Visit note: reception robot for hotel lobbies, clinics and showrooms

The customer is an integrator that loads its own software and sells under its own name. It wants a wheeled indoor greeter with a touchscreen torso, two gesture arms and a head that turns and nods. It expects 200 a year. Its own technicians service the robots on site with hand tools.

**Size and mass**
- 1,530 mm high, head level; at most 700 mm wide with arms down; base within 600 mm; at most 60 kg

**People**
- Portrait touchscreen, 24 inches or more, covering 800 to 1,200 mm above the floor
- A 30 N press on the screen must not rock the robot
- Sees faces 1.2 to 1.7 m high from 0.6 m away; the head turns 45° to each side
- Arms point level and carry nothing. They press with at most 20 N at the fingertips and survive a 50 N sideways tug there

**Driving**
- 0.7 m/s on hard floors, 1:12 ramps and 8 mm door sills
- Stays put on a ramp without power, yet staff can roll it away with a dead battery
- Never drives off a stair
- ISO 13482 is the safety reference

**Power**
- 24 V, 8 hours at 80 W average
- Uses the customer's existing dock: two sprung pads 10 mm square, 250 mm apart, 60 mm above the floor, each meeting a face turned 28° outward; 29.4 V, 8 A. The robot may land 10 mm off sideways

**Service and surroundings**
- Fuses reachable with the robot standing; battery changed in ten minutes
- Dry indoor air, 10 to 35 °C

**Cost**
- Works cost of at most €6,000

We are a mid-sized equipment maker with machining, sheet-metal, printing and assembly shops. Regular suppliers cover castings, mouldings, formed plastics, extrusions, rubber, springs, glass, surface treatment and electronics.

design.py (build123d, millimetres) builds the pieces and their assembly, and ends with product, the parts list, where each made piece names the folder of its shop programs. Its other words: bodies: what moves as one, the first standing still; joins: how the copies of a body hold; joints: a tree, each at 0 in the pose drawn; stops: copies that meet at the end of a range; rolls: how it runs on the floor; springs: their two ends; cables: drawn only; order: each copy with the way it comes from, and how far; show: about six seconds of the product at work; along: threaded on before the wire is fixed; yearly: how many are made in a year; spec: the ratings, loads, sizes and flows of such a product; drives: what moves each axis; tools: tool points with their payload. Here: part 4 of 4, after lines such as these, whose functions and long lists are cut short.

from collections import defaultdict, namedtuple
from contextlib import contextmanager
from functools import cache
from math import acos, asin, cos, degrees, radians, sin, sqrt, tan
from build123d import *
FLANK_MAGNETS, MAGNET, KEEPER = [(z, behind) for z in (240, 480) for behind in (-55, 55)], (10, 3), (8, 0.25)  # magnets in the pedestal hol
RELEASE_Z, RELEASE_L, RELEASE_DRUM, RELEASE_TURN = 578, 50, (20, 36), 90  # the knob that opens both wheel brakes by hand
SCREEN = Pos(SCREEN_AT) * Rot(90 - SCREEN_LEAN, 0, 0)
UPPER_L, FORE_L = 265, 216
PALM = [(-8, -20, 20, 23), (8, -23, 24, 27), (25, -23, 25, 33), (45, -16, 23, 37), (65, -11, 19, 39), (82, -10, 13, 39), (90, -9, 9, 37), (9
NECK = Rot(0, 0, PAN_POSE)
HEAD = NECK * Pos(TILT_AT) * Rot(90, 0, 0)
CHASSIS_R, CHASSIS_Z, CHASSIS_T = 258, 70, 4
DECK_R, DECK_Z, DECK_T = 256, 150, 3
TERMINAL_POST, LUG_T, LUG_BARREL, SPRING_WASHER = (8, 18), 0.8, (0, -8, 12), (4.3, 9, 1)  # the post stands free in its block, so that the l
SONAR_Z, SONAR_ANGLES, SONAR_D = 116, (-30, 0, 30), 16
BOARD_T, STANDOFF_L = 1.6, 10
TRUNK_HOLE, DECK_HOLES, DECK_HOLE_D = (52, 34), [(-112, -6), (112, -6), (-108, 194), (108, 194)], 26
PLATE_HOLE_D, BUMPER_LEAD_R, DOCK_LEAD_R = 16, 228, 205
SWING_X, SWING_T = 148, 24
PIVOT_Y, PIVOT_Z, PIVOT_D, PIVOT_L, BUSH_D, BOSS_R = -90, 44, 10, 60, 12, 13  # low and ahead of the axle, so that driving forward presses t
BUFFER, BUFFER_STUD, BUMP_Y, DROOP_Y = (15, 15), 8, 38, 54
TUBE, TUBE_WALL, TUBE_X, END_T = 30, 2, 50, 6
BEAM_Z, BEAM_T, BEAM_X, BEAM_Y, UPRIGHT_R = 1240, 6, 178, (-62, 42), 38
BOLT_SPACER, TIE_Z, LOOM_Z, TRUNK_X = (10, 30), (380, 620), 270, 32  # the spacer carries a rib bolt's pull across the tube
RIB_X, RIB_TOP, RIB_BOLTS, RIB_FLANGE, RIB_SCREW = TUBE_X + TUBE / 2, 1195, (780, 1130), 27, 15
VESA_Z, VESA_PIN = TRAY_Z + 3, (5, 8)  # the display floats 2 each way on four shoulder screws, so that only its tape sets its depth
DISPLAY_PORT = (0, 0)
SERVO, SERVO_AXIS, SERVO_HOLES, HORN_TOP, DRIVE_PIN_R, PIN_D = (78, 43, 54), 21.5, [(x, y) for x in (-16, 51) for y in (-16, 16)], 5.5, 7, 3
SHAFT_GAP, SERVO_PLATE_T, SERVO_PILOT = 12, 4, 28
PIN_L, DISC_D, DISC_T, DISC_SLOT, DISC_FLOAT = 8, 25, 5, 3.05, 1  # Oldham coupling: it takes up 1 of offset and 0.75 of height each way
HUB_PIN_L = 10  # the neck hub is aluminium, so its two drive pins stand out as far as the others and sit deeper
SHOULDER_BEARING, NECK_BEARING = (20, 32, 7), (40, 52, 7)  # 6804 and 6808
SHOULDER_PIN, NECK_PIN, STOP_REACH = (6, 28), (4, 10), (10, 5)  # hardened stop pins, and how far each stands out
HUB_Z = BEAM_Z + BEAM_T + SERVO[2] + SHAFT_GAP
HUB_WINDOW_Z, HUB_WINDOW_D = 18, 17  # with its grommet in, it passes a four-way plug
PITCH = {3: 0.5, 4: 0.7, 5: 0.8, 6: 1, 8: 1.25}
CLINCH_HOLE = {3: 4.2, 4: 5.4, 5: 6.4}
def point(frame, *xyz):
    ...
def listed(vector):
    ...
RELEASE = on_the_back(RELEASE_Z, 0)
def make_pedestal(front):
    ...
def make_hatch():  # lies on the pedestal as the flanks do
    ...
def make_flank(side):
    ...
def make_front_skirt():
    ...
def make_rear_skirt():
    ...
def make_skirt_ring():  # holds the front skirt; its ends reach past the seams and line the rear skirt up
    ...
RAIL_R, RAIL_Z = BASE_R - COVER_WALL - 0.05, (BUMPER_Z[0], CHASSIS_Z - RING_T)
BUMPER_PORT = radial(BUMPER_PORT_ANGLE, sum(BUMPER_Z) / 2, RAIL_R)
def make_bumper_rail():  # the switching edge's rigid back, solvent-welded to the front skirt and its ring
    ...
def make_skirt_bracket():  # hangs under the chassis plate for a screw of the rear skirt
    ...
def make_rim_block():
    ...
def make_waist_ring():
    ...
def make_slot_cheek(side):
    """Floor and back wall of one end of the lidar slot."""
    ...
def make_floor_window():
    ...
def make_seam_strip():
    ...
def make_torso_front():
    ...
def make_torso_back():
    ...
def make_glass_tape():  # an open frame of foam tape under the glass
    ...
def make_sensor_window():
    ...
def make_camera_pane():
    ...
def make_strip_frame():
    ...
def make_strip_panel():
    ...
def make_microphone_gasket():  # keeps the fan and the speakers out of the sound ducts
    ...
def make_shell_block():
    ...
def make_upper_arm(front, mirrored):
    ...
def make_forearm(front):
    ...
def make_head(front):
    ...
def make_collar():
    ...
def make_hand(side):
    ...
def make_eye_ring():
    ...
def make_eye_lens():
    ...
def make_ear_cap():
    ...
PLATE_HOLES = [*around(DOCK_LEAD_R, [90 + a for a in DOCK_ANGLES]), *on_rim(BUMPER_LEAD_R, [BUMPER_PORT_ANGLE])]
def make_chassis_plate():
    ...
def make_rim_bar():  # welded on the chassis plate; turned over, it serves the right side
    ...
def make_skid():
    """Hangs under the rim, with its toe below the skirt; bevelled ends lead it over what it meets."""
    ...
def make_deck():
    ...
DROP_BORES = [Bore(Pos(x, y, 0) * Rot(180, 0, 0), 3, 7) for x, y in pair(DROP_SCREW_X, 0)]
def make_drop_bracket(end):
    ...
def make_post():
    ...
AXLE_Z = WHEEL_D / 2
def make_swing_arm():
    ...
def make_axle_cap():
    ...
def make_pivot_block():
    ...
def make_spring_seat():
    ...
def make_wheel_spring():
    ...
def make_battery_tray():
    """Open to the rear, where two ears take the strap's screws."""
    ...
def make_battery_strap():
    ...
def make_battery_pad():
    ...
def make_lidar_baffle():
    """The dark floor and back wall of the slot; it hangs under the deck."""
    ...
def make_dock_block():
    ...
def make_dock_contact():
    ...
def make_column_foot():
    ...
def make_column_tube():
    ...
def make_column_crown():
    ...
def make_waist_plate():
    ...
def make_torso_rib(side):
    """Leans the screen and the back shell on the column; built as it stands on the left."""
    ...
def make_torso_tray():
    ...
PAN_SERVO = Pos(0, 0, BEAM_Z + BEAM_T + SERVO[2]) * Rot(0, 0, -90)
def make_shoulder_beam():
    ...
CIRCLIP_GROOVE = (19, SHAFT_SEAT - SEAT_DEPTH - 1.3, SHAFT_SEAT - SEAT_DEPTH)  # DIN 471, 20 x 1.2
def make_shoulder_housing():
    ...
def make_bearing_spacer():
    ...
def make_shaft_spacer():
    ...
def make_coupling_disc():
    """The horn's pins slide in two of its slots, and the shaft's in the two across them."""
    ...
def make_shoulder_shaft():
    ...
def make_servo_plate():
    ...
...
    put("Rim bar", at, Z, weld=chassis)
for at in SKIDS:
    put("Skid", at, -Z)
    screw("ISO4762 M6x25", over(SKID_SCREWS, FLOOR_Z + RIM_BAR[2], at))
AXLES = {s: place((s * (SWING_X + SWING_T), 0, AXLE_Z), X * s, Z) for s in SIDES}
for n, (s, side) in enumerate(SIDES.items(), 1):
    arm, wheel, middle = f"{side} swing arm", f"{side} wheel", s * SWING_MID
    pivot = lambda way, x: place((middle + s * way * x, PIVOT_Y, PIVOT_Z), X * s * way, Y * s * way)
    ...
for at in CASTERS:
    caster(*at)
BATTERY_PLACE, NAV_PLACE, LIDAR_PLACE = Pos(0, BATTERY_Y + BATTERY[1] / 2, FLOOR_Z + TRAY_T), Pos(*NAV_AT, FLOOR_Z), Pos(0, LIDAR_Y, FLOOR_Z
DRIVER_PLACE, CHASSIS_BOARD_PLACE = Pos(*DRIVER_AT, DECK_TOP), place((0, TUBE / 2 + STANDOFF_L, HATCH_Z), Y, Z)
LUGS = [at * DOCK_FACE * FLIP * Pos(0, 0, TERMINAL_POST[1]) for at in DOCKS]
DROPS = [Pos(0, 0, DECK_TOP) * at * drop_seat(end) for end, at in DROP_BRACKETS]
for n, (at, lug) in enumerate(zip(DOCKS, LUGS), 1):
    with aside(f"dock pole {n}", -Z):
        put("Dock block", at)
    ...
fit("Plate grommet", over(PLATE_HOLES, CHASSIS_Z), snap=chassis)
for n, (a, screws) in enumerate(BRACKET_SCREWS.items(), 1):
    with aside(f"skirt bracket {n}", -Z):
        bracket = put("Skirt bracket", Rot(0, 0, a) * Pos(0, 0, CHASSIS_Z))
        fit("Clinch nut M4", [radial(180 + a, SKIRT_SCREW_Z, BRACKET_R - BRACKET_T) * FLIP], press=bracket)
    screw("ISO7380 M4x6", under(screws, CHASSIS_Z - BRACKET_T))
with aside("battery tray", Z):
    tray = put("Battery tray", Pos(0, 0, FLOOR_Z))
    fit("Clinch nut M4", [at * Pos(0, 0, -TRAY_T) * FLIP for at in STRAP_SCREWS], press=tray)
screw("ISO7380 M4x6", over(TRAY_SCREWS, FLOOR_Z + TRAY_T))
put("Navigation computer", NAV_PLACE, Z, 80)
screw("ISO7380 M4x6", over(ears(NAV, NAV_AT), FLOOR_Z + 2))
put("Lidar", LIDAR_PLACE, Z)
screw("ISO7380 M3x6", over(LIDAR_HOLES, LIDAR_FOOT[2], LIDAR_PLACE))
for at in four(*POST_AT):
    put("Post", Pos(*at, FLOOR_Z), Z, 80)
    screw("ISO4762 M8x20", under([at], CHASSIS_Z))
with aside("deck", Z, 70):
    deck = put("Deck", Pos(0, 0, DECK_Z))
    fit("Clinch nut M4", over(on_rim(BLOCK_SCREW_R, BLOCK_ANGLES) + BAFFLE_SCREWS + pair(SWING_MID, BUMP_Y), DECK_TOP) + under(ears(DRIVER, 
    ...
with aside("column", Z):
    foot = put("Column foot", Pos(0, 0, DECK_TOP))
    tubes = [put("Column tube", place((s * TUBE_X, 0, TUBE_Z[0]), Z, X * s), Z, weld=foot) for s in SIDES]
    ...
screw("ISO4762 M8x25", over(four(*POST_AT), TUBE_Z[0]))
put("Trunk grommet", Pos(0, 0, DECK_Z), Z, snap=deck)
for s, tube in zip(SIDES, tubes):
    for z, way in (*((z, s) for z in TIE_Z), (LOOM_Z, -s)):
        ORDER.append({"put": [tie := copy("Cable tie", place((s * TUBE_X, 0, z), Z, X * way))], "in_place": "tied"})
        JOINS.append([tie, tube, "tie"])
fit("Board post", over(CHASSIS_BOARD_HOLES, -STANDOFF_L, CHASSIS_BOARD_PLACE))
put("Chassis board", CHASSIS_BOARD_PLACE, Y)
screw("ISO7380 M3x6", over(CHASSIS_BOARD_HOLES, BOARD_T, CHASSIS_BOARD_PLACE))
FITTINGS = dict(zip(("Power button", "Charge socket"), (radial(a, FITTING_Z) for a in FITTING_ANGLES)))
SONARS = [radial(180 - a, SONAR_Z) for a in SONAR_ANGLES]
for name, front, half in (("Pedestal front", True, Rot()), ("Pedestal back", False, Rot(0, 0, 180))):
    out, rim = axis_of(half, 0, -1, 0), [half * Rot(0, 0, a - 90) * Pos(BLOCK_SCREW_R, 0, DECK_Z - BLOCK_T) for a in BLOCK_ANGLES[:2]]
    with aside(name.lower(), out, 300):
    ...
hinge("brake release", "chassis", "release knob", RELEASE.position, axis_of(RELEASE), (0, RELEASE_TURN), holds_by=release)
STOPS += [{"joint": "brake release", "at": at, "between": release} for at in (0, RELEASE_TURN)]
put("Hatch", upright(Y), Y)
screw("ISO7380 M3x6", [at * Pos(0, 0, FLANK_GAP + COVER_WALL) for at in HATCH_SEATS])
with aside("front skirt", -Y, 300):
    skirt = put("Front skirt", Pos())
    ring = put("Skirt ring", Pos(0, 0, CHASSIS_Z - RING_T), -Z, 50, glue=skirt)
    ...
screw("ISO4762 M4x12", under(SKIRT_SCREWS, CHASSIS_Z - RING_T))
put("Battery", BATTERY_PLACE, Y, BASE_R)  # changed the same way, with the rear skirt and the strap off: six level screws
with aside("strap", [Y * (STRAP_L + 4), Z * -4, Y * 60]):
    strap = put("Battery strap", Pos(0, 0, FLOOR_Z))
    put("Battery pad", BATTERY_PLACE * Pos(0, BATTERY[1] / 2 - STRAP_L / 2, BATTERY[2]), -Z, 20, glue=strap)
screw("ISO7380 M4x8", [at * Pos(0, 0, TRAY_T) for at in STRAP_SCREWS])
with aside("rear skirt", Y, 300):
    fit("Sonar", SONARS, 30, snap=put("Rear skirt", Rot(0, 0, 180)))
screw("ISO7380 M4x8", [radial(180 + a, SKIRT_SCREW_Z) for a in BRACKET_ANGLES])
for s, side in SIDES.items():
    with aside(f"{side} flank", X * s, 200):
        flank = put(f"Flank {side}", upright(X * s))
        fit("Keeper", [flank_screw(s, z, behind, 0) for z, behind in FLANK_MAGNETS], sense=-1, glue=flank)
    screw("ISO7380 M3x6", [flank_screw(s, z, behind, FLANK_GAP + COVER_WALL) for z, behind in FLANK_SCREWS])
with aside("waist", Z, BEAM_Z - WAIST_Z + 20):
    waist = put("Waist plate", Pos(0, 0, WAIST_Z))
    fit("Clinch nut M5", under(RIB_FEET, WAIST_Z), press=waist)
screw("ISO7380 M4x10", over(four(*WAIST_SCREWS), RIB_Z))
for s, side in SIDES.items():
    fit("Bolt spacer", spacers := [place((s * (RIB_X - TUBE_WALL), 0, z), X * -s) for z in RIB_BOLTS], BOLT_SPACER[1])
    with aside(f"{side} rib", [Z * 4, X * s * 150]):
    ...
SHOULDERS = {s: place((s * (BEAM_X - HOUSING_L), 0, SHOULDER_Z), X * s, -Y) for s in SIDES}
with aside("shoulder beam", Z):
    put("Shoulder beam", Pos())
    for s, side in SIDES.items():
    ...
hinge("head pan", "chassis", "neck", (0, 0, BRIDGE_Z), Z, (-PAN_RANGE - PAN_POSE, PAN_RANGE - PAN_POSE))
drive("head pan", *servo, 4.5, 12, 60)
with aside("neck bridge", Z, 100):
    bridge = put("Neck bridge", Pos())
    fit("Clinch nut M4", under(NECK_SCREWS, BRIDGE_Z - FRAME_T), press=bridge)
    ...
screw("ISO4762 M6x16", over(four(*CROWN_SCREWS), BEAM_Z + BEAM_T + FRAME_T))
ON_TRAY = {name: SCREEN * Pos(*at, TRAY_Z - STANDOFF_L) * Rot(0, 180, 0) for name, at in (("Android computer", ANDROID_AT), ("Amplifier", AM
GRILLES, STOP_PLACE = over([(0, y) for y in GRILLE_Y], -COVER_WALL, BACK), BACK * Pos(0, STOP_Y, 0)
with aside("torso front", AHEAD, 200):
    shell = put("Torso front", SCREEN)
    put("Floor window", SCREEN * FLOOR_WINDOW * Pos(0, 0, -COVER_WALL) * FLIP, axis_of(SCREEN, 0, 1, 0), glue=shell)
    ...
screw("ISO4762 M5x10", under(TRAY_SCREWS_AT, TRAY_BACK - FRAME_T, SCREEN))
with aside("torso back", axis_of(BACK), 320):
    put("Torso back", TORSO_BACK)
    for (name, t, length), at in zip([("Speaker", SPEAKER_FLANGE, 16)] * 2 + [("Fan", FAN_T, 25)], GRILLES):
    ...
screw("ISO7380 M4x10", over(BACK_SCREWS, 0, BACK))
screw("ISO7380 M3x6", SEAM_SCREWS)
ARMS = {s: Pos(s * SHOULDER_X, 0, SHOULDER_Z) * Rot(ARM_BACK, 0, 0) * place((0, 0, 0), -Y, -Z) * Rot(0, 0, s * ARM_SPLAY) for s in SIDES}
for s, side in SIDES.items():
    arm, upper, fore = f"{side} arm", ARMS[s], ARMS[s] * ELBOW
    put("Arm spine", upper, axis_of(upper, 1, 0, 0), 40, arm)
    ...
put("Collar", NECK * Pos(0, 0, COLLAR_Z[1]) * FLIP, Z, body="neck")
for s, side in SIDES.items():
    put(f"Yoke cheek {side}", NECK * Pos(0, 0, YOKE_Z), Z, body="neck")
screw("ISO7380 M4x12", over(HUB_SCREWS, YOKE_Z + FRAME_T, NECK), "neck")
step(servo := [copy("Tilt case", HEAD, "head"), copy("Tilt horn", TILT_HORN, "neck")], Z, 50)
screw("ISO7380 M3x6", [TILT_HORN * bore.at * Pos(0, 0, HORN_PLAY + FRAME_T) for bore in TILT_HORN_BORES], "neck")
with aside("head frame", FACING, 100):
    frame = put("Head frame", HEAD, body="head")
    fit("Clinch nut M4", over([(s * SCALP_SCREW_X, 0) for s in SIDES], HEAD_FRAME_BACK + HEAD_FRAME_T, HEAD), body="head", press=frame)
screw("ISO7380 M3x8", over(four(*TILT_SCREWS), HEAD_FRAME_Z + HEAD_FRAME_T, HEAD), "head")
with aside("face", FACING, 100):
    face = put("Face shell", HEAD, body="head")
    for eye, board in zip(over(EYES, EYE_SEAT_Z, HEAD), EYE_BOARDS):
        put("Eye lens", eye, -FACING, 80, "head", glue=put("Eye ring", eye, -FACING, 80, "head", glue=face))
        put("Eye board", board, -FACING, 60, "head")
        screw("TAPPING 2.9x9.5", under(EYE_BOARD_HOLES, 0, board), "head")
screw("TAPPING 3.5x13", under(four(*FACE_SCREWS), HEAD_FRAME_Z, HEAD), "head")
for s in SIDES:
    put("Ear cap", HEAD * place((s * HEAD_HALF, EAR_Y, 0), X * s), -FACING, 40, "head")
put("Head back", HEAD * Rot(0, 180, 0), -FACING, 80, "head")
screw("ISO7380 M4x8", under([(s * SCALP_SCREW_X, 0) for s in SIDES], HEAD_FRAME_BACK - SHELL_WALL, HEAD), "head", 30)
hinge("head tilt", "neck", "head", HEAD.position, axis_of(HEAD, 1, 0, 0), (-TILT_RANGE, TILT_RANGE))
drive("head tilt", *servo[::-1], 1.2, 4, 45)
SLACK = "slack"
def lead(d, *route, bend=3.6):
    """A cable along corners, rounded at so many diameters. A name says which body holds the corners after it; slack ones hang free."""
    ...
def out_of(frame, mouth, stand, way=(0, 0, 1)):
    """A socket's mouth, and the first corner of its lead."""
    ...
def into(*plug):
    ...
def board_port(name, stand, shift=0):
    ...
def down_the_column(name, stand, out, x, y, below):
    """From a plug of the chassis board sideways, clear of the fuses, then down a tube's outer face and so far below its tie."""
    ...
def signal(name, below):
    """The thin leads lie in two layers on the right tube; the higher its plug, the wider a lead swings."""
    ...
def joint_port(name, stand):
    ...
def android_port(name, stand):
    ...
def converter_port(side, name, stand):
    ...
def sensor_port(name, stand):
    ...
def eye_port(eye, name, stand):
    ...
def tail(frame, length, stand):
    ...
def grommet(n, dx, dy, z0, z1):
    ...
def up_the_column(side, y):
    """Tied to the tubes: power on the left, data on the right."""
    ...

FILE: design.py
def up_the_neck(x):
    """Under the beam, in a free bight behind it, then in at the hub's window and up its bore."""
    window_z, below = HUB_Z + HUB_WINDOW_Z, BEAM_Z - 26
    return [(6 * x, -50, below), (11 * x, 76, below), SLACK, (x, 76, window_z), "neck", point(NECK, 1.1 * x, 36, window_z + 1), point(NECK, x, 14, window_z), point(NECK, x, 0, window_z), point(NECK, x, 0, 1408)]


SIGNALS = ["drop 2", "left brake", "drop 1", "bumper", "computer", "drop 3", "sonar 3", "drop 4", "sonar 2", "wheel bus", "sonar 1"]  # from the front
POWER_X = RIB_X + 3.6
BASE_LEADS = [
    lead(7, *down_the_column("battery", 27, 104, POWER_X, -3.2, 58), (96, 70, 204), (106, 189, 200), *into(BATTERY_PLACE, BATTERY_PORTS["power"], 26, (1, 0, 0))),
    lead(7, *down_the_column("wheels", 27, 97, POWER_X, 10, 26), (62, 80, 240), *into(DRIVER_PLACE, DRIVER_PORTS["supply"], 45)),
    lead(5, *down_the_column("logic", 19, 91, POWER_X, -9.8, 22), (55, -75, 235), *into(*converter_port(-1, "in", 35))),
    lead(5, *down_the_column("servos", 19, 84, POWER_X, 3.4, 44), (68, 64, 218), (0, 64, 215), *into(*converter_port(1, "in", 25))),
    lead(5, *out_of(*board_port("charge", 40)), (-60, 110, 265), (-103, 189, 198), *into(BATTERY_PLACE, BATTERY_PORTS["charge"], 23, (-1, 0, 0))),
    lead(3, *out_of(*tail(FITTINGS["Power button"], 16, 14)), (-205, -38, 190), (-155, 100, 195), (-109, 189, 185), *into(BATTERY_PLACE, BATTERY_PORTS["switch"], 29, (-1, 0, 0))),
    lead(4, *out_of(*board_port("jack", 26)), (-125, 52, 255), (-185, -60, 200), *into(*tail(FITTINGS["Charge socket"], 16, 14))),
    *(lead(3, *out_of(lug, LUG_BARREL, 26), (*hole, 92), (s * 116, 191, 118), (s * 116, 191, 202), (s * 70, 135, 255), *into(*board_port("dock", 32, 2 * s))) for s, lug, hole in zip(SIDES, LUGS, PLATE_HOLES)),
    lead(3, *signal("sonar 1", 14), (-76, 70, 245), (-104, 165, 200), (-114, 197.5, 180), *into(*tail(SONARS[0], SONAR_L, 12))),
    lead(3, *signal("sonar 2", 22), (-70, 70, 238), (-78, 150, 226), (-88, 201, 196), *grommet(2, 3, 7, 178, SONAR_Z), (-96, 228, SONAR_Z), *into(*tail(SONARS[1], SONAR_L, 12))),
    lead(3, *signal("sonar 3", 62), (-67, 84, 200), (70, 86, 194), (130, 186, 194), (114, 197.5, 178), *into(*tail(SONARS[2], SONAR_L, 12))),
    lead(3, *signal("drop 1", 34), (-74, -70, 205), *into(*tail(DROPS[0], 5, 22))),
    lead(3, *signal("drop 2", 14), (-64, -85, 225), (20, -92, 205), *into(*tail(DROPS[1], 5, 22))),
    lead(3, *signal("drop 3", 70), (-92, 60, 192), *into(*tail(DROPS[2], 5, 22))),
    lead(3, *signal("drop 4", 54), (-74, 80, 194), (76, 80, 188), *into(*tail(DROPS[3], 5, 22))),
    *(lead(6, f"{side} swing arm", point(AXLES[s], 0, 0, -SWING_T - 2) + Y * 2, SLACK, (s * 115, 2, AXLE_Z), "chassis", (s * 115, 0, 120), (s * 115, 0, 214), (s * 112, 110, 214),
           *into(DRIVER_PLACE, DRIVER_PORTS[side], 25)) for s, side in SIDES.items()),
    *(lead(3, f"{side} swing arm", point(AXLES[s], 0, 0, -SWING_T - 2) - Y * 4, SLACK, (s * 120, -6, AXLE_Z), "chassis", (s * 120, -6, 120), (s * 120, -6, 235), *rest)
      for (s, side), rest in zip(SIDES.items(), ([(70, -100, 245), (-70, -100, 240), *signal("left brake", 14)[::-1]], [(-112, 44, 285), *into(*board_port("right brake", 18))]))),
    lead(3, *signal("bumper", 44), *grommet(0, 2, -7, 200, 115), (-88, -40, 86), (-86, -120, 86), (*PLATE_HOLES[2], 86), *into(BUMPER_PORT, (0, 0, 0), RAIL_R - BUMPER_LEAD_R, (0, 0, -1))),
    lead(3, *signal("wheel bus", 32), (-78, 60, 222), (-50, 125, 222), *into(DRIVER_PLACE, DRIVER_PORTS["bus"], 33)),
    lead(3, *signal("computer", 62), (-68, -30, 200), (-36, -28, 222), *into(NAV_PLACE, NAV_PORTS["serial"], 101)),
    lead(3, *out_of(*board_port("release", 20)), *into(*tail(RELEASE, RELEASE_L, 20))),
    lead(4, *out_of(*converter_port(-1, "out", 20)), *into(NAV_PLACE, NAV_PORTS["supply"], 89)),
    lead(4, *out_of(LIDAR_PLACE, LIDAR_PORT, 35, (0, 1, 0)), (-45, -135, 86), (-45, -100, 86), (-45, -100, 139), *into(NAV_PLACE, NAV_PORTS["lidar"], 18))]
BOWDEN_CABLES = [lead(5, f"{side} swing arm", *out_of(AXLES[s], BRAKE_FERRULE, 75, (1, 0, 0)), SLACK, (s * 165, 10, 250), "chassis", (s * 135, 50, 400),
                      *into(RELEASE, (s * RELEASE_DRUM[0] / 2, 0, -RELEASE_DRUM[1]), 85, (s, 0, 0)), bend=12) for s, side in SIDES.items()]
TRUNK_LEADS = [
    lead(5, *out_of(*converter_port(-1, "out 2", 60)), *up_the_column(1, -4), (14, -8, 730), *into(*android_port("supply", 50))),
    lead(6, *out_of(*converter_port(1, "out", 60)), *up_the_column(1, 4), (14, 8, 730), (14, 8, 1060), *into(*joint_port("servo supply", 50))),
    lead(5, *out_of(NAV_PLACE, NAV_PORTS["network"], 130), *up_the_column(-1, -4), (-14, -8, 730), *into(*android_port("network", 50))),
    lead(4, *out_of(*board_port("stop", 18)), (0, 40, 540), (-TRUNK_X, 4, TIE_Z[1] - 40), up_the_column(-1, 4)[1], (0, 8, 730), (0, 8, 1195), *into(*tail(STOP_PLACE, 42, 20))),
    lead(4, *out_of(NAV_PLACE, NAV_PORTS["floor camera"], 120), *up_the_column(-1, -10), (-30, -30, 716), *into(*sensor_port("Floor camera", 22)))]
TORSO_LEADS = [
    lead(6, *out_of(*android_port("display", 34)), *into(SCREEN, (*DISPLAY_PORT, VESA_Z - 5), 38, (0, 0, -1))),
    lead(3.5, *out_of(*android_port("camera", 60)), (38, -72, 1150), (30, -74, 1300), *into(*sensor_port("Camera", 24))),
    lead(3.5, *out_of(*android_port("microphones", 60)), (46, -72, 1150), (44, -86, 1280), *into(*sensor_port("Microphone array", 18))),
    lead(3.5, *out_of(*android_port("joints", 35)), *into(*joint_port("computer", 35))),
    lead(4, *out_of(*android_port("audio", 50)), *into(ON_TRAY["Amplifier"], AMPLIFIER_PORTS["in"], 45)),
    *(lead(3, *out_of(ON_TRAY["Amplifier"], AMPLIFIER_PORTS[name], 70), (100, 58, z), *into(*tail(at, 41, 26))) for name, z, at in zip(("low", "high"), (790, 872), GRILLES)),
    lead(3, *out_of(*android_port("fan", 70)), (-26, -40, 1000), (-26, 40, 1050), *into(*tail(GRILLES[2], 20, 20))),
    *(lead(4, *out_of(SHOULDERS[s] * Pos(0, 0, -SERVO_PLATE_T), SERVO_PORT, 17, (1, 0, 0)), (s * 90, -88, 1225), (s * 36, -92, 1205), *into(*joint_port(f"{side} shoulder", 32))) for s, side in SIDES.items()),
    lead(4, *out_of(PAN_SERVO, SERVO_PORT, 16, (1, 0, 0)), *into(*joint_port("pan", 32)))]
HEAD_LEADS = [
    lead(3, *out_of(*joint_port("tilt", 40)), *up_the_neck(-2), SLACK, point(HEAD, 0, -30, -52), point(HEAD, 0, TILT_PORT[1], -52), "head", point(HEAD, *TILT_PORT)),
    lead(3, *out_of(*joint_port("eyes", 56)), *up_the_neck(2), SLACK, point(HEAD, -16, -32, -8), point(HEAD, -16, -30, 28), "head", point(HEAD, 30, -30, 30), *into(*eye_port(0, "feed", 22))),
    lead(3, "head", *out_of(*eye_port(0, "link", 20)), point(HEAD, 52, 27, 32), point(HEAD, -52, 27, 32), *into(*eye_port(1, "feed", 20)))]


# ======== What each piece is made of, or is bought as
STEEL, SHEET_STEEL, SHEET_ALLOY, BAR_ALLOY, ACETAL = "mild steel S235", "steel DC01", "aluminium 5052-H32", "aluminium 6061-T6", "acetal (POM)"
WHITE, SILVER, GREY, BLACK = "#f0f0ed paint", "#b4b3b0 paint", "#77756f paint", "#18181a paint"
MADE = [
    (STEEL, BLACK, "Chassis plate", "Rim bar", "Deck", "Column foot", "Column tube", "Column crown"),
    (STEEL, "zinc steel", "Axle cap", "Stop ring"),
    (SHEET_STEEL, "zinc steel", "Battery tray", "Battery strap", "Skirt bracket"),
    ("spring steel", "steel", "Wheel spring"),
    ("steel C45", "blackened steel", "Shoulder shaft", "Coupling disc"),
    (BAR_ALLOY, "aluminium", "Pivot block", "Swing arm", "Post", "Shoulder housing", "Bearing spacer", "Shaft spacer", "Neck hub", "Neck housing", "Arm spine"),
    (SHEET_ALLOY, "aluminium", "Waist plate", "Torso rib left", "Torso rib right", "Torso tray", "Shoulder beam", "Servo plate", "Neck bridge", "Yoke cheek left", "Yoke cheek right", "Head frame",
     "Drop bracket front", "Drop bracket rear"),
    (SHEET_ALLOY, BLACK, "Lidar baffle"),
    ("copper", "nickel", "Dock contact"),
    ("phenolic laminate", "#4a2c1a plastic", "Dock block"),
    (ACETAL, "black plastic", "Spring seat", "Skid", "Ear cap"),
    ("foam", "black foam", "Battery pad", "Glass tape", "Microphone gasket"),
    ("ABS", SILVER, "Pedestal front", "Pedestal back", "Hatch", "Front skirt", "Rear skirt"),
    ("ABS", WHITE, "Flank left", "Flank right", "Torso front", "Torso back", "Forearm front", "Forearm back", "Face shell", "Head back"),
    ("ABS", GREY, "Upper arm front left", "Upper arm back left", "Upper arm front right", "Upper arm back right"),
    ("ABS", "#8e9096 paint", "Collar"),
    ("ABS", "black plastic", "Rim block", "Waist ring", "Skirt ring", "Bumper rail", "Shell block"),
    ("ABS", "white plastic", "Seam strip"),
    ("resin", WHITE, "Hand left", "Hand right"),
    ("PA12", SILVER, "Slot cheek left", "Slot cheek right"),
    ("acrylic", "#0c0c0e plastic", "Sensor window", "Floor window"),
    ("acrylic", "#16181b plastic", "Camera pane"),  # see-through, lightly smoked
    ("acrylic", "#f0f0ed plastic", "Strip frame"),
    ("acrylic", "#d2d2cd plastic", "Strip panel"),
    ("acrylic", "#1668ff plastic", "Eye ring"),
    ("acrylic", "#bfe6ff plastic", "Eye lens"),
    ("FR4", "green plastic", "Chassis board", "Joint board", "Eye board")]
STANDARD = {**SCREWS, "Set screw M5x8": "ISO4026 M5x8", "Lock nut M4": "ISO10511 M4", "Lock nut M6": "ISO7040 M6", "Lock nut M8": "ISO7040 M8", "Magnet": "MAGNET 10x3",
            "Standoff": "STANDOFF M3x10", "Insert M3": "INSERT M3x3", "Insert M4": "INSERT M4x8", "Clinch nut M4": "CLINCH M4", "Clinch nut M5": "CLINCH M5",
            **{f"Shoulder bearing {ring} ring": "BEARING 6804" for ring in ("inner", "outer")}}


def unit(bought, material, finish, grams, **more):
    return {"bought": bought, "material": material, "finish": finish, "grams": grams, **more}


def thread(male, d, pitch, z0, z1):
    return [{"male": male, "d": d, "pitch": pitch, "from": [0, 0, z0], "to": [0, 0, z1]}]


CASTER = "twin-wheel swivel caster 60 mm with soft treads, 50 kg, 70 high, plate 70 x 50"
HUB_MOTOR = "5.5-inch brushless hub motor 24 V 150 W with Hall sensors, encoder, spring-applied brake (5 N m, 24 V 7 W) with a hand release for a Bowden cable, and rubber tyre"
RELEASE_CONTROL = "quarter-turn control for two Bowden cables, M22, with detents and a normally closed switch 24 V 3 A"
TOUCH_PANEL = "25-inch 16:9 touch display 12 V 25 W with bonded cover glass, VESA 100"
BUS_SERVO = "steel-geared bus servo 12 V 25 W, 230:1, 12 N m peak, 12-bit magnetic encoder"
SMALL_SERVO = "bus servo 12 V 10 W, 4 N m peak, with horn, idler and 12-bit magnetic encoder"
UNITS = {
    "Caster plate": unit(CASTER, "steel", "zinc steel", 100),
    "Caster fork": unit(CASTER, "steel", "zinc steel", 95),
    "Caster wheel": unit(CASTER, "PA6", "dark grey plastic", 85),
    "Hub stator": unit(HUB_MOTOR, "steel", "zinc steel", 1600),
    "Hub rotor": unit(HUB_MOTOR, "aluminium", "black paint", 900),
    "Tyre": unit(HUB_MOTOR, "rubber", "black rubber", 280),
    **{f"Dowel {d}x{n}": unit(f"hardened dowel pin ISO 8734 {d} x {n}", "bearing steel", "steel", grams) for d, n, grams in ((PIN_D, PIN_L, 0.45), (PIN_D, HUB_PIN_L, 0.55), (*NECK_PIN, 1), (*SHOULDER_PIN, 6.2))},
    "Bolt spacer": unit("steel spacer 6.4 x 10 x 30", "steel", "zinc steel", 11),
    "Cable tie": unit("cable tie 4.8 x 200", "PA6", "black plastic", 1, flexible=True),
    "Pivot bush": unit("flanged plain bush 10 x 12 x 12", "bronze", "bronze", 4),
    "Pivot screw": unit("ISO 7379 shoulder screw 10 x 60, M8", "steel", "blackened steel", 52, threads=thread(True, 8, PITCH[8], -PIVOT_L, -PIVOT_L - 13)),
    "Display screw": unit("shoulder screw 5 x 8, M4", "steel", "blackened steel", 3.5, threads=thread(True, 4, PITCH[4], -VESA_PIN[1], -VESA_PIN[1] - 6)),
    "Buffer": unit("rubber buffer 15 x 15 on a steel stud M4 x 8", "rubber", "black rubber", 6, threads=thread(True, 4, PITCH[4], 0, -BUFFER_STUD)),
    "Board post": unit("hexagon standoff M3 x 10, male and female", "brass", "nickel", 2,
                       threads=thread(True, 3, PITCH[3], 0, -POST_THREAD) + thread(False, 3, PITCH[3], STANDOFF_L, STANDOFF_L - POST_THREAD)),
    "Terminal post": unit("brass spacer 4.3 x 8 x 18", "brass", "nickel", 5.5),
    "Lug": unit("right-angle crimp ring terminal M4, 2.5 mm2, 25 A", "copper", "nickel", 1.5),
    "Spring washer": unit("conical spring washer DIN 6796, 4", "spring steel", "zinc steel", 0.4),
    "Release case": unit(RELEASE_CONTROL, "zinc", "black paint", 70, threads=thread(True, 22, 1, 0, -14)),
    "Release knob": unit(RELEASE_CONTROL, "PA6", "#e8b400 plastic", 15),
    "Keeper": unit("self-adhesive steel disc 8 x 0.25", "steel", "zinc steel", 0.1),
    "Battery": unit("lithium-ion pack 24 V 28 Ah with protection board, thermistor, switch input, 30 A blade fuse and a separate 10 A charge port", "ABS", "#23406e plastic", 4200),
    "Navigation computer": unit("fanless navigation computer 12 V 15 W with inertial sensor", "aluminium", "black paint", 650),
    "Lidar": unit("single-line lidar 905 nm, 270 degrees, 20 m, 12 V 2 W", "PC", "black plastic", 170),
    "Wheel driver": unit("two-channel hub motor driver 24 V, 2 x 15 A peak, RS-485", "aluminium", "black paint", 450),
    "Converter": unit("step-down converter 24 V to 12 V 10 A", "aluminium", "aluminium", 190),
    "Grommet": unit("rubber grommet 26 x 3", "rubber", "black rubber", 2),
    "Plate grommet": unit("rubber grommet 16 x 4", "rubber", "black rubber", 1),
    "Trunk grommet": unit("oval rubber grommet 52 x 34 x 9", "rubber", "black rubber", 6),
    "Hub grommet": unit("push-in rubber sleeve grommet 17 x 7", "rubber", "black rubber", 0.5),
    "Power button": unit("latching push button 12 mm, 36 V 2 A", "stainless steel", "chrome", 10, threads=thread(True, 12, 0.75, 0, -11)),
    "Charge socket": unit("panel socket 5.5 x 2.1, 30 V 5 A, M12, with a third contact that the plug opens", "brass", "chrome", 9, threads=thread(True, 12, 0.75, 0, -11)),
    "Panel nut M12": unit("panel nut M12 x 0.75", "brass", "nickel", 1.4, threads=thread(False, 12, 0.75, 0, 3)),
    "Stop button": unit("latching mushroom stop button 22 mm, normally closed, 24 V 3 A", "PA6", "#c8201a plastic", 45, threads=thread(True, 22, 1, 0, -14)),
    "Panel nut M22": unit("panel nut M22 x 1", "PA6", "black plastic", 2, threads=thread(False, 22, 1, 0, 5)),
    "Sonar": unit("ultrasonic range sensor 5 V 0.1 W in a rubber sleeve, 1.5 m", "rubber", "black rubber", 10),
    "Drop sensor": unit("time-of-flight range sensor 5 V 0.35 W, 2 degree beam, 100 Hz, with a switching output", "ABS", "black plastic", 6, threads=tapped(DROP_BORES)),
    "Bumper": unit("self-adhesive switching edge 12 x 13 x 690, 5 V, with 8k2 end resistor", "rubber", "black rubber", 85),
    "Circlip 20": unit("circlip DIN 471, 20 x 1.2", "spring steel", "blackened steel", 1.3, flexible=True),
    "Retaining ring 40": unit("snap ring SW 40, 1.5 x 2.3", "spring steel", "blackened steel", 3.3, flexible=True),
    "Neck bearing inner ring": unit("ball bearing 6808-ZZ, 40 x 52 x 7", "bearing steel", "steel", 13),
    "Neck bearing outer ring": unit("ball bearing 6808-ZZ, 40 x 52 x 7", "bearing steel", "steel", 20),
    "Servo case": unit(BUS_SERVO, "aluminium", "black paint", 360, threads=tapped(SERVO_BORES)),
    "Servo horn": unit(BUS_SERVO, "steel", "steel", 20),
    "Tilt case": unit(SMALL_SERVO, "PA6", "black plastic", 140, threads=tapped(TILT_CASE_BORES)),
    "Tilt horn": unit(SMALL_SERVO, "aluminium", "aluminium", 15, threads=tapped(TILT_HORN_BORES)),
    "Cover glass": unit(TOUCH_PANEL, "glass", "#0a0a0c paint", 410),
    "Display": unit(TOUCH_PANEL, "glass", "#0a84f5 paint", 1500),
    "Display back": unit(TOUCH_PANEL, "steel", "zinc steel", 2300, threads=tapped(VESA_BORES)),
    "Camera": unit("USB colour and depth camera 5 V 2.5 W, 87 x 58 degrees", "aluminium", "black paint", 75, threads=tapped(SENSOR_BORES)),
    "Floor camera": unit("USB time-of-flight camera 5 V 2 W, 70 x 56 degrees", "aluminium", "black paint", 40, threads=tapped(SENSOR_BORES)),
    "Microphone array": unit("USB array of four microphones 5 V 1 W", "ABS", "black plastic", 35, threads=tapped(SENSOR_BORES)),
    "Android computer": unit("Android board 12 V 10 W, quad-core, with Wi-Fi, display, USB and serial ports", "FR4", "green plastic", 150),
    "Amplifier": unit("class-D amplifier 12 V, 2 x 6 W", "FR4", "green plastic", 25),
    "Speaker": unit("3-inch speaker 4 ohm 6 W", "steel", "black paint", 190),
    "Fan": unit("fan 70 x 15, 12 V 1.5 W", "PBT", "black plastic", 50)}


if __name__ == "__main__":
    assembly = Compound(children=[
        *[at * make_chassis_plate() for at in PLACES["Chassis plate"]],  # Chassis plate
        *[at * make_rim_bar() for at in PLACES["Rim bar"]],  # Rim bar
        *[at * make_skid() for at in PLACES["Skid"]],  # Skid
        *[at * make_screw("ISO7380 M5x6") for at in PLACES["Button screw M5x6"]],  # Button screw M5x6
        *[at * make_caster_plate() for at in PLACES["Caster plate"]],  # Caster plate
        *[at * make_caster_fork() for at in PLACES["Caster fork"]],  # Caster fork
        *[at * make_caster_wheel() for at in PLACES["Caster wheel"]],  # Caster wheel
        *[at * make_screw("ISO7380 M4x6") for at in PLACES["Button screw M4x6"]],  # Button screw M4x6
        *[at * make_pivot_block() for at in PLACES["Pivot block"]],  # Pivot block
        *[at * make_screw("ISO4762 M6x16") for at in PLACES["Cap screw M6x16"]],  # Cap screw M6x16
        *[at * make_swing_arm() for at in PLACES["Swing arm"]],  # Swing arm
        *[at * make_bush() for at in PLACES["Pivot bush"]],  # Pivot bush
        *[at * make_hub_stator() for at in PLACES["Hub stator"]],  # Hub stator
        *[at * make_hub_rotor() for at in PLACES["Hub rotor"]],  # Hub rotor
        *[at * make_tyre() for at in PLACES["Tyre"]],  # Tyre
        *[at * make_axle_cap() for at in PLACES["Axle cap"]],  # Axle cap
        *[at * make_screw("ISO4762 M6x25") for at in PLACES["Cap screw M6x25"]],  # Cap screw M6x25
        *[at * make_shoulder_screw(PIVOT_D, PIVOT_L, 8, 13, 16, 7) for at in PLACES["Pivot screw"]],  # Pivot screw
        *[at * make_nut(8, 13, 9.2) for at in PLACES["Lock nut M8"]],  # Lock nut M8
        *[at * make_buffer() for at in PLACES["Buffer"]],  # Buffer
        *[at * make_spring_seat() for at in PLACES["Spring seat"]],  # Spring seat
        *[at * make_wheel_spring() for at in PLACES["Wheel spring"]],  # Wheel spring
        *[at * make_screw("ISO4762 M5x16") for at in PLACES["Cap screw M5x16"]],  # Cap screw M5x16
        *[at * make_nut(6, 10, 7) for at in PLACES["Lock nut M6"]],  # Lock nut M6
        *[at * make_dock_block() for at in PLACES["Dock block"]],  # Dock block
        *[at * make_dock_contact() for at in PLACES["Dock contact"]],  # Dock contact
        *[at * make_screw("ISO4762 M3x20") for at in PLACES["Cap screw M3x20"]],  # Cap screw M3x20
        *[at * make_screw("ISO4762 M4x25") for at in PLACES["Cap screw M4x25"]],  # Cap screw M4x25
        *[at * make_ring(SPRING_WASHER[0], TERMINAL_POST[0], -TERMINAL_POST[1], 0) for at in PLACES["Terminal post"]],  # Terminal post
        *[at * make_lug() for at in PLACES["Lug"]],  # Lug
        *[at * make_ring(*SPRING_WASHER[:2], 0, SPRING_WASHER[2]) for at in PLACES["Spring washer"]],  # Spring washer
        *[at * make_grommet(PLATE_HOLE_D, PLATE_HOLE_D, 0, CHASSIS_T, 1) for at in PLACES["Plate grommet"]],  # Plate grommet
        *[at * make_skirt_bracket() for at in PLACES["Skirt bracket"]],  # Skirt bracket
        *[at * make_drop_sensor() for at in PLACES["Drop sensor"]],  # Drop sensor
        *[at * make_drop_bracket("front") for at in PLACES["Drop bracket front"]],  # Drop bracket front
        *[at * make_drop_bracket("rear") for at in PLACES["Drop bracket rear"]],  # Drop bracket rear
        *[at * make_battery_tray() for at in PLACES["Battery tray"]],  # Battery tray
        *[at * make_battery() for at in PLACES["Battery"]],  # Battery
        *[at * make_battery_strap() for at in PLACES["Battery strap"]],  # Battery strap
        *[at * make_battery_pad() for at in PLACES["Battery pad"]],  # Battery pad
        *[at * make_screw("ISO7380 M4x8") for at in PLACES["Button screw M4x8"]],  # Button screw M4x8
        *[at * make_nav_computer() for at in PLACES["Navigation computer"]],  # Navigation computer
        *[at * make_lidar() for at in PLACES["Lidar"]],  # Lidar
        *[at * make_post() for at in PLACES["Post"]],  # Post
        *[at * make_screw("ISO4762 M8x20") for at in PLACES["Cap screw M8x20"]],  # Cap screw M8x20
        *[at * make_deck() for at in PLACES["Deck"]],  # Deck
        *[at * make_ring(3, CLINCH_HOLE[3], 0, STANDOFF_L) for at in PLACES["Standoff"]],  # Standoff
        *[at * make_clinch_nut(4) for at in PLACES["Clinch nut M4"]],  # Clinch nut M4
        *[at * make_grommet(DECK_HOLE_D, DECK_HOLE_D, 0, DECK_T) for at in PLACES["Grommet"]],  # Grommet
        *[at * make_lidar_baffle() for at in PLACES["Lidar baffle"]],  # Lidar baffle
        *[at * make_chassis_board() for at in PLACES["Chassis board"]],  # Chassis board
        *[at * make_board_post() for at in PLACES["Board post"]],  # Board post
        *[at * make_screw("ISO7380 M3x6") for at in PLACES["Button screw M3x6"]],  # Button screw M3x6

        *[at * make_wheel_driver() for at in PLACES["Wheel driver"]],  # Wheel driver
        *[at * make_column_foot() for at in PLACES["Column foot"]],  # Column foot
        *[at * make_column_tube() for at in PLACES["Column tube"]],  # Column tube
        *[at * make_column_crown() for at in PLACES["Column crown"]],  # Column crown
        *[at * make_converter() for at in PLACES["Converter"]],  # Converter
        *[at * make_screw("ISO4762 M8x25") for at in PLACES["Cap screw M8x25"]],  # Cap screw M8x25
        *[at * make_grommet(*TRUNK_HOLE, 12, DECK_T + END_T) for at in PLACES["Trunk grommet"]],  # Trunk grommet
        *[at * make_cable_tie() for at in PLACES["Cable tie"]],  # Cable tie
        *[at * make_pedestal(True) for at in PLACES["Pedestal front"]],  # Pedestal front
        *[at * make_rim_block() for at in PLACES["Rim block"]],  # Rim block
        *[at * make_waist_ring() for at in PLACES["Waist ring"]],  # Waist ring
        *[at * make_ring(4, 5, -8, 0) for at in PLACES["Insert M4"]],  # Insert M4
        *[at * make_ring(3, 4, -3, 0) for at in PLACES["Insert M3"]],  # Insert M3
        *[at * make_ring(0, MAGNET[0], 0, MAGNET[1]) for at in PLACES["Magnet"]],  # Magnet
        *[at * make_power_button() for at in PLACES["Power button"]],  # Power button
        *[at * make_nut(12, 14, 3) for at in PLACES["Panel nut M12"]],  # Panel nut M12
        *[at * make_charge_socket() for at in PLACES["Charge socket"]],  # Charge socket
        *[at * make_screw("ISO7380 M4x16") for at in PLACES["Button screw M4x16"]],  # Button screw M4x16
        *[at * make_pedestal(False) for at in PLACES["Pedestal back"]],  # Pedestal back
        *[at * make_release_case() for at in PLACES["Release case"]],  # Release case
        *[at * make_release_knob() for at in PLACES["Release knob"]],  # Release knob
        *[at * make_hatch() for at in PLACES["Hatch"]],  # Hatch
        *[at * make_front_skirt() for at in PLACES["Front skirt"]],  # Front skirt
        *[at * make_skirt_ring() for at in PLACES["Skirt ring"]],  # Skirt ring
        *[at * make_bumper_rail() for at in PLACES["Bumper rail"]],  # Bumper rail
        *[at * make_bumper() for at in PLACES["Bumper"]],  # Bumper
        *[at * make_slot_cheek(1) for at in PLACES["Slot cheek left"]],  # Slot cheek left
        *[at * make_slot_cheek(-1) for at in PLACES["Slot cheek right"]],  # Slot cheek right
        *[at * make_screw("ISO4762 M4x12") for at in PLACES["Cap screw M4x12"]],  # Cap screw M4x12
        *[at * make_rear_skirt() for at in PLACES["Rear skirt"]],  # Rear skirt
        *[at * make_sonar() for at in PLACES["Sonar"]],  # Sonar
        *[at * make_flank(1) for at in PLACES["Flank left"]],  # Flank left
        *[at * make_ring(0, KEEPER[0], 0, KEEPER[1]) for at in PLACES["Keeper"]],  # Keeper
        *[at * make_flank(-1) for at in PLACES["Flank right"]],  # Flank right
        *[at * make_waist_plate() for at in PLACES["Waist plate"]],  # Waist plate
        *[at * make_clinch_nut(5) for at in PLACES["Clinch nut M5"]],  # Clinch nut M5
        *[at * make_screw("ISO7380 M4x10") for at in PLACES["Button screw M4x10"]],  # Button screw M4x10
        *[at * make_ring(6.4, BOLT_SPACER[0], 0, BOLT_SPACER[1]) for at in PLACES["Bolt spacer"]],  # Bolt spacer
        *[at * make_torso_rib(1) for at in PLACES["Torso rib left"]],  # Torso rib left
        *[at * make_screw("ISO4762 M6x45") for at in PLACES["Cap screw M6x45"]],  # Cap screw M6x45
        *[at * make_screw("ISO4762 M5x10") for at in PLACES["Cap screw M5x10"]],  # Cap screw M5x10
        *[at * make_torso_rib(-1) for at in PLACES["Torso rib right"]],  # Torso rib right
        *[at * make_shoulder_beam() for at in PLACES["Shoulder beam"]],  # Shoulder beam
        *[at * make_shoulder_shaft() for at in PLACES["Shoulder shaft"]],  # Shoulder shaft
        *[at * make_dowel(*SHOULDER_PIN) for at in PLACES["Dowel 6x28"]],  # Dowel 6x28
        *[at * make_dowel(PIN_D, PIN_L) for at in PLACES["Dowel 3x8"]],  # Dowel 3x8
        *[at * make_ring(SHOULDER_BEARING[0], 23.8, 0, SHOULDER_BEARING[2]) for at in PLACES["Shoulder bearing inner ring"]],  # Shoulder bearing inner ring
        *[at * make_ring(24.3, SHOULDER_BEARING[1], 0, SHOULDER_BEARING[2]) for at in PLACES["Shoulder bearing outer ring"]],  # Shoulder bearing outer ring
        *[at * make_shaft_spacer() for at in PLACES["Shaft spacer"]],  # Shaft spacer
        *[at * make_bearing_spacer() for at in PLACES["Bearing spacer"]],  # Bearing spacer
        *[at * make_retaining_ring(CIRCLIP_GROOVE[0], 2.6, 1.4, 1.2) for at in PLACES["Circlip 20"]],  # Circlip 20
        *[at * make_shoulder_housing() for at in PLACES["Shoulder housing"]],  # Shoulder housing
        *[at * make_servo_case() for at in PLACES["Servo case"]],  # Servo case
        *[at * make_servo_horn() for at in PLACES["Servo horn"]],  # Servo horn
        *[at * make_coupling_disc() for at in PLACES["Coupling disc"]],  # Coupling disc
        *[at * make_servo_plate() for at in PLACES["Servo plate"]],  # Servo plate
        *[at * make_screw("ISO10642 M3x10") for at in PLACES["Countersunk screw M3x10"]],  # Countersunk screw M3x10
        *[at * make_screw("ISO7380 M4x12") for at in PLACES["Button screw M4x12"]],  # Button screw M4x12
        *[at * make_screw("ISO4762 M3x12") for at in PLACES["Cap screw M3x12"]],  # Cap screw M3x12
        *[at * make_neck_bridge() for at in PLACES["Neck bridge"]],  # Neck bridge
        *[at * make_neck_hub() for at in PLACES["Neck hub"]],  # Neck hub
        *[at * make_dowel(*NECK_PIN) for at in PLACES["Dowel 4x10"]],  # Dowel 4x10
        *[at * make_dowel(PIN_D, HUB_PIN_L) for at in PLACES["Dowel 3x10"]],  # Dowel 3x10
        *[at * make_ring(NECK_BEARING[0], 43.6, 0, NECK_BEARING[2]) for at in PLACES["Neck bearing inner ring"]],  # Neck bearing inner ring
        *[at * make_ring(44, NECK_BEARING[1], 0, NECK_BEARING[2]) for at in PLACES["Neck bearing outer ring"]],  # Neck bearing outer ring
        *[at * make_retaining_ring(HUB_GROOVE[0], 2.3, 2.3, 1.5) for at in PLACES["Retaining ring 40"]],  # Retaining ring 40
        *[at * make_neck_housing() for at in PLACES["Neck housing"]],  # Neck housing
        *[at * make_hub_grommet() for at in PLACES["Hub grommet"]],  # Hub grommet
        *[at * make_stop_ring() for at in PLACES["Stop ring"]],  # Stop ring
        *[at * make_screw("ISO7380 M4x20") for at in PLACES["Button screw M4x20"]],  # Button screw M4x20
        *[at * make_torso_front() for at in PLACES["Torso front"]],  # Torso front
        *[at * make_floor_window() for at in PLACES["Floor window"]],  # Floor window
        *[at * make_seam_strip() for at in PLACES["Seam strip"]],  # Seam strip
        *[at * make_shell_block() for at in PLACES["Shell block"]],  # Shell block
        *[at * make_torso_tray() for at in PLACES["Torso tray"]],  # Torso tray
        *[at * make_camera() for at in PLACES["Camera"]],  # Camera
        *[at * make_screw("ISO7380 M3x8") for at in PLACES["Button screw M3x8"]],  # Button screw M3x8
        *[at * make_floor_camera() for at in PLACES["Floor camera"]],  # Floor camera
        *[at * make_microphones() for at in PLACES["Microphone array"]],  # Microphone array
        *[at * make_microphone_gasket() for at in PLACES["Microphone gasket"]],  # Microphone gasket
        *[at * make_android_computer() for at in PLACES["Android computer"]],  # Android computer
        *[at * make_amplifier() for at in PLACES["Amplifier"]],  # Amplifier
        *[at * make_joint_board() for at in PLACES["Joint board"]],  # Joint board
        *[at * make_glass_tape() for at in PLACES["Glass tape"]],  # Glass tape
        *[at * make_cover_glass() for at in PLACES["Cover glass"]],  # Cover glass
        *[at * make_display() for at in PLACES["Display"]],  # Display
        *[at * make_display_back() for at in PLACES["Display back"]],  # Display back
        *[at * make_shoulder_screw(*VESA_PIN, 4, 6, 9, 4) for at in PLACES["Display screw"]],  # Display screw
        *[at * make_sensor_window() for at in PLACES["Sensor window"]],  # Sensor window
        *[at * make_camera_pane() for at in PLACES["Camera pane"]],  # Camera pane
        *[at * make_strip_frame() for at in PLACES["Strip frame"]],  # Strip frame
        *[at * make_strip_panel() for at in PLACES["Strip panel"]],  # Strip panel
        *[at * make_torso_back() for at in PLACES["Torso back"]],  # Torso back
        *[at * make_speaker() for at in PLACES["Speaker"]],  # Speaker
        *[at * make_nut(4, 7, 5) for at in PLACES["Lock nut M4"]],  # Lock nut M4
        *[at * make_fan() for at in PLACES["Fan"]],  # Fan
        *[at * make_screw("ISO7380 M4x25") for at in PLACES["Button screw M4x25"]],  # Button screw M4x25
        *[at * make_stop_button() for at in PLACES["Stop button"]],  # Stop button
        *[at * make_nut(22, 27, 5) for at in PLACES["Panel nut M22"]],  # Panel nut M22
        *[at * make_arm_spine() for at in PLACES["Arm spine"]],  # Arm spine
        *[at * make_screw("ISO4762 M5x25") for at in PLACES["Cap screw M5x25"]],  # Cap screw M5x25
        *[at * make_set_screw(5, 8) for at in PLACES["Set screw M5x8"]],  # Set screw M5x8
        *[at * make_upper_arm(True, False) for at in PLACES["Upper arm front left"]],  # Upper arm front left
        *[at * make_forearm(True) for at in PLACES["Forearm front"]],  # Forearm front
        *[at * make_hand(1) for at in PLACES["Hand left"]],  # Hand left
        *[at * make_screw("TAPPING 4.2x32") for at in PLACES["Tapping screw 4.2x32"]],  # Tapping screw 4.2x32
        *[at * make_upper_arm(False, True) for at in PLACES["Upper arm back left"]],  # Upper arm back left
        *[at * make_forearm(False) for at in PLACES["Forearm back"]],  # Forearm back
        *[at * make_upper_arm(True, True) for at in PLACES["Upper arm front right"]],  # Upper arm front right
        *[at * make_hand(-1) for at in PLACES["Hand right"]],  # Hand right
        *[at * make_upper_arm(False, False) for at in PLACES["Upper arm back right"]],  # Upper arm back right
        *[at * make_collar() for at in PLACES["Collar"]],  # Collar
        *[at * make_yoke_cheek(1) for at in PLACES["Yoke cheek left"]],  # Yoke cheek left
        *[at * make_yoke_cheek(-1) for at in PLACES["Yoke cheek right"]],  # Yoke cheek right
        *[at * make_tilt_case() for at in PLACES["Tilt case"]],  # Tilt case
        *[at * make_tilt_horn() for at in PLACES["Tilt horn"]],  # Tilt horn
        *[at * make_head_frame() for at in PLACES["Head frame"]],  # Head frame
        *[at * make_head(True) for at in PLACES["Face shell"]],  # Face shell
        *[at * make_eye_ring() for at in PLACES["Eye ring"]],  # Eye ring
        *[at * make_eye_lens() for at in PLACES["Eye lens"]],  # Eye lens
        *[at * make_eye_board() for at in PLACES["Eye board"]],  # Eye board
        *[at * make_screw("TAPPING 2.9x9.5") for at in PLACES["Tapping screw 2.9x9.5"]],  # Tapping screw 2.9x9.5
        *[at * make_screw("TAPPING 3.5x13") for at in PLACES["Tapping screw 3.5x13"]],  # Tapping screw 3.5x13
        *[at * make_ear_cap() for at in PLACES["Ear cap"]],  # Ear cap
        *[at * make_head(False) for at in PLACES["Head back"]],  # Head back
    ])

product = {
    "name": "Reception robot with a touchscreen torso",
    "yearly": 200,
    "pieces": {**{name: {"folder": name.lower().replace(" ", "_"), "material": material, "finish": finish} for material, finish, *names in MADE for name in names},
               **{name: {"bought": size} for name, size in STANDARD.items()}, **UNITS},
    "bodies": dict(BODIES),
    # Screws in the running gear, the shoulders and the neck are set with medium threadlocker.
    "joins": JOINS,
    "joints": JOINTS,
    "stops": STOPS,
    "springs": SPRINGS,
    "drives": DRIVES,  # the servos are current-limited to their rated torque, so that they give way to a hand
    "rolls": {"along": [0, -1, 0], "wheels": WHEELS},
    "tools": [{"on": f"Hand {side}-1", "at": listed(point(ARMS[s] * ELBOW, FORE_L + PALM[-1][0], 0, 20)), "payload_kg": 0} for s, side in SIDES.items()],  # the arms only gesture
    # Rails
    #   24 V, 30 A: battery, through its own fuse and its protection board (switched by the power button), to the chassis board.
    #   Charge, 29.4 V: dock 8 A or socket 5 A, through diodes and a 10 A fuse on the chassis board, to the battery's charge port. That lies on the cells' side of the switch:
    #     on the dock it is full in 3.5 h switched off and in 6 h switched on.
    #   24 V drives, 24 A peak: through two 35 A relays in series to the wheel driver and the rear converter. The first closes on a precharge resistor, the second once the rail is up;
    #     the controller reads the rail at every start and stop, and so finds a welded contact.
    #   24 V stop, 2 A: through the stop button and the release knob's switch to both relay coils and both wheel brakes. The brakes close at once; capacitors hold the relays for 0.7 s while the motors help to stop.
    #     A quarter turn of the knob opens both brakes through Bowden cables, with or without power, and keeps the drives off while the robot is pushed.
    #   Interlock: a plug in the charge socket opens its third contact; two transistors then hold the first relay open and the brakes closed, whatever the controller asks. It reads that contact and the charger's voltage.
    #   12 V logic, 10 A: front converter to the navigation computer (lidar, floor camera) and the Android computer (display, camera, microphones, amplifier, fan).
    #   12 V servos, 10 A: rear converter to the joint board's 10 A fuse, then through 3 A fuses to each servo and through 0.5 A to the eyes.
    #   5 V, 0.5 A: a regulator on the chassis board for its controller, the sonars, the drop sensors and the bumper; one on the joint board for its own.
    # Loads
    #   Hub motors, 10 A peak each, with Hall sensors and encoders: wheel driver, 6 mm leads out of the axles; the driver hangs on the chassis board's RS-485 bus.
    #   Wheel brakes, 0.3 A each, closed without current: chassis board, 3 mm leads out of the axles. The other axes have none.
    #   Shoulder and pan servos, 2.5 A peak each, and tilt servo, 1.5 A, with their encoders: joint board, one power and RS-485 lead each; the tilt and eye leads pass through the neck hub.
    #   Sonars, drop sensors, bumper, stop button and release switch: chassis board, whose four branch fuses are blades behind the hatch.
    #   Lidar, floor camera and chassis board: navigation computer. Speakers: amplifier. Joint board: Android computer.
    "cables": [*BASE_LEADS, *BOWDEN_CABLES, *TRUNK_LEADS, *TORSO_LEADS, *HEAD_LEADS],
    "order": ORDER,
    "show": [{"move": {"roll": 400}, "seconds": 1.5},
             {"light": True, "move": {"head pan": 35, "head tilt": 10}, "seconds": 0.8},
             {"move": {"head pan": 0, "head tilt": -10, "left shoulder": 45, "right shoulder": 45}, "seconds": 1},
             {"move": {"head pan": -45, "head tilt": 0, "left shoulder": 0, "right shoulder": 80}, "seconds": 1.2},
             {"move": {"head pan": 0, "right shoulder": 0, "roll": 0}, "seconds": 1.5}],
    "spec": {"grams": 47000,
             "size": [None, None, 1530], "volts": 24, "watts": 80, "run_hours": 8},
}
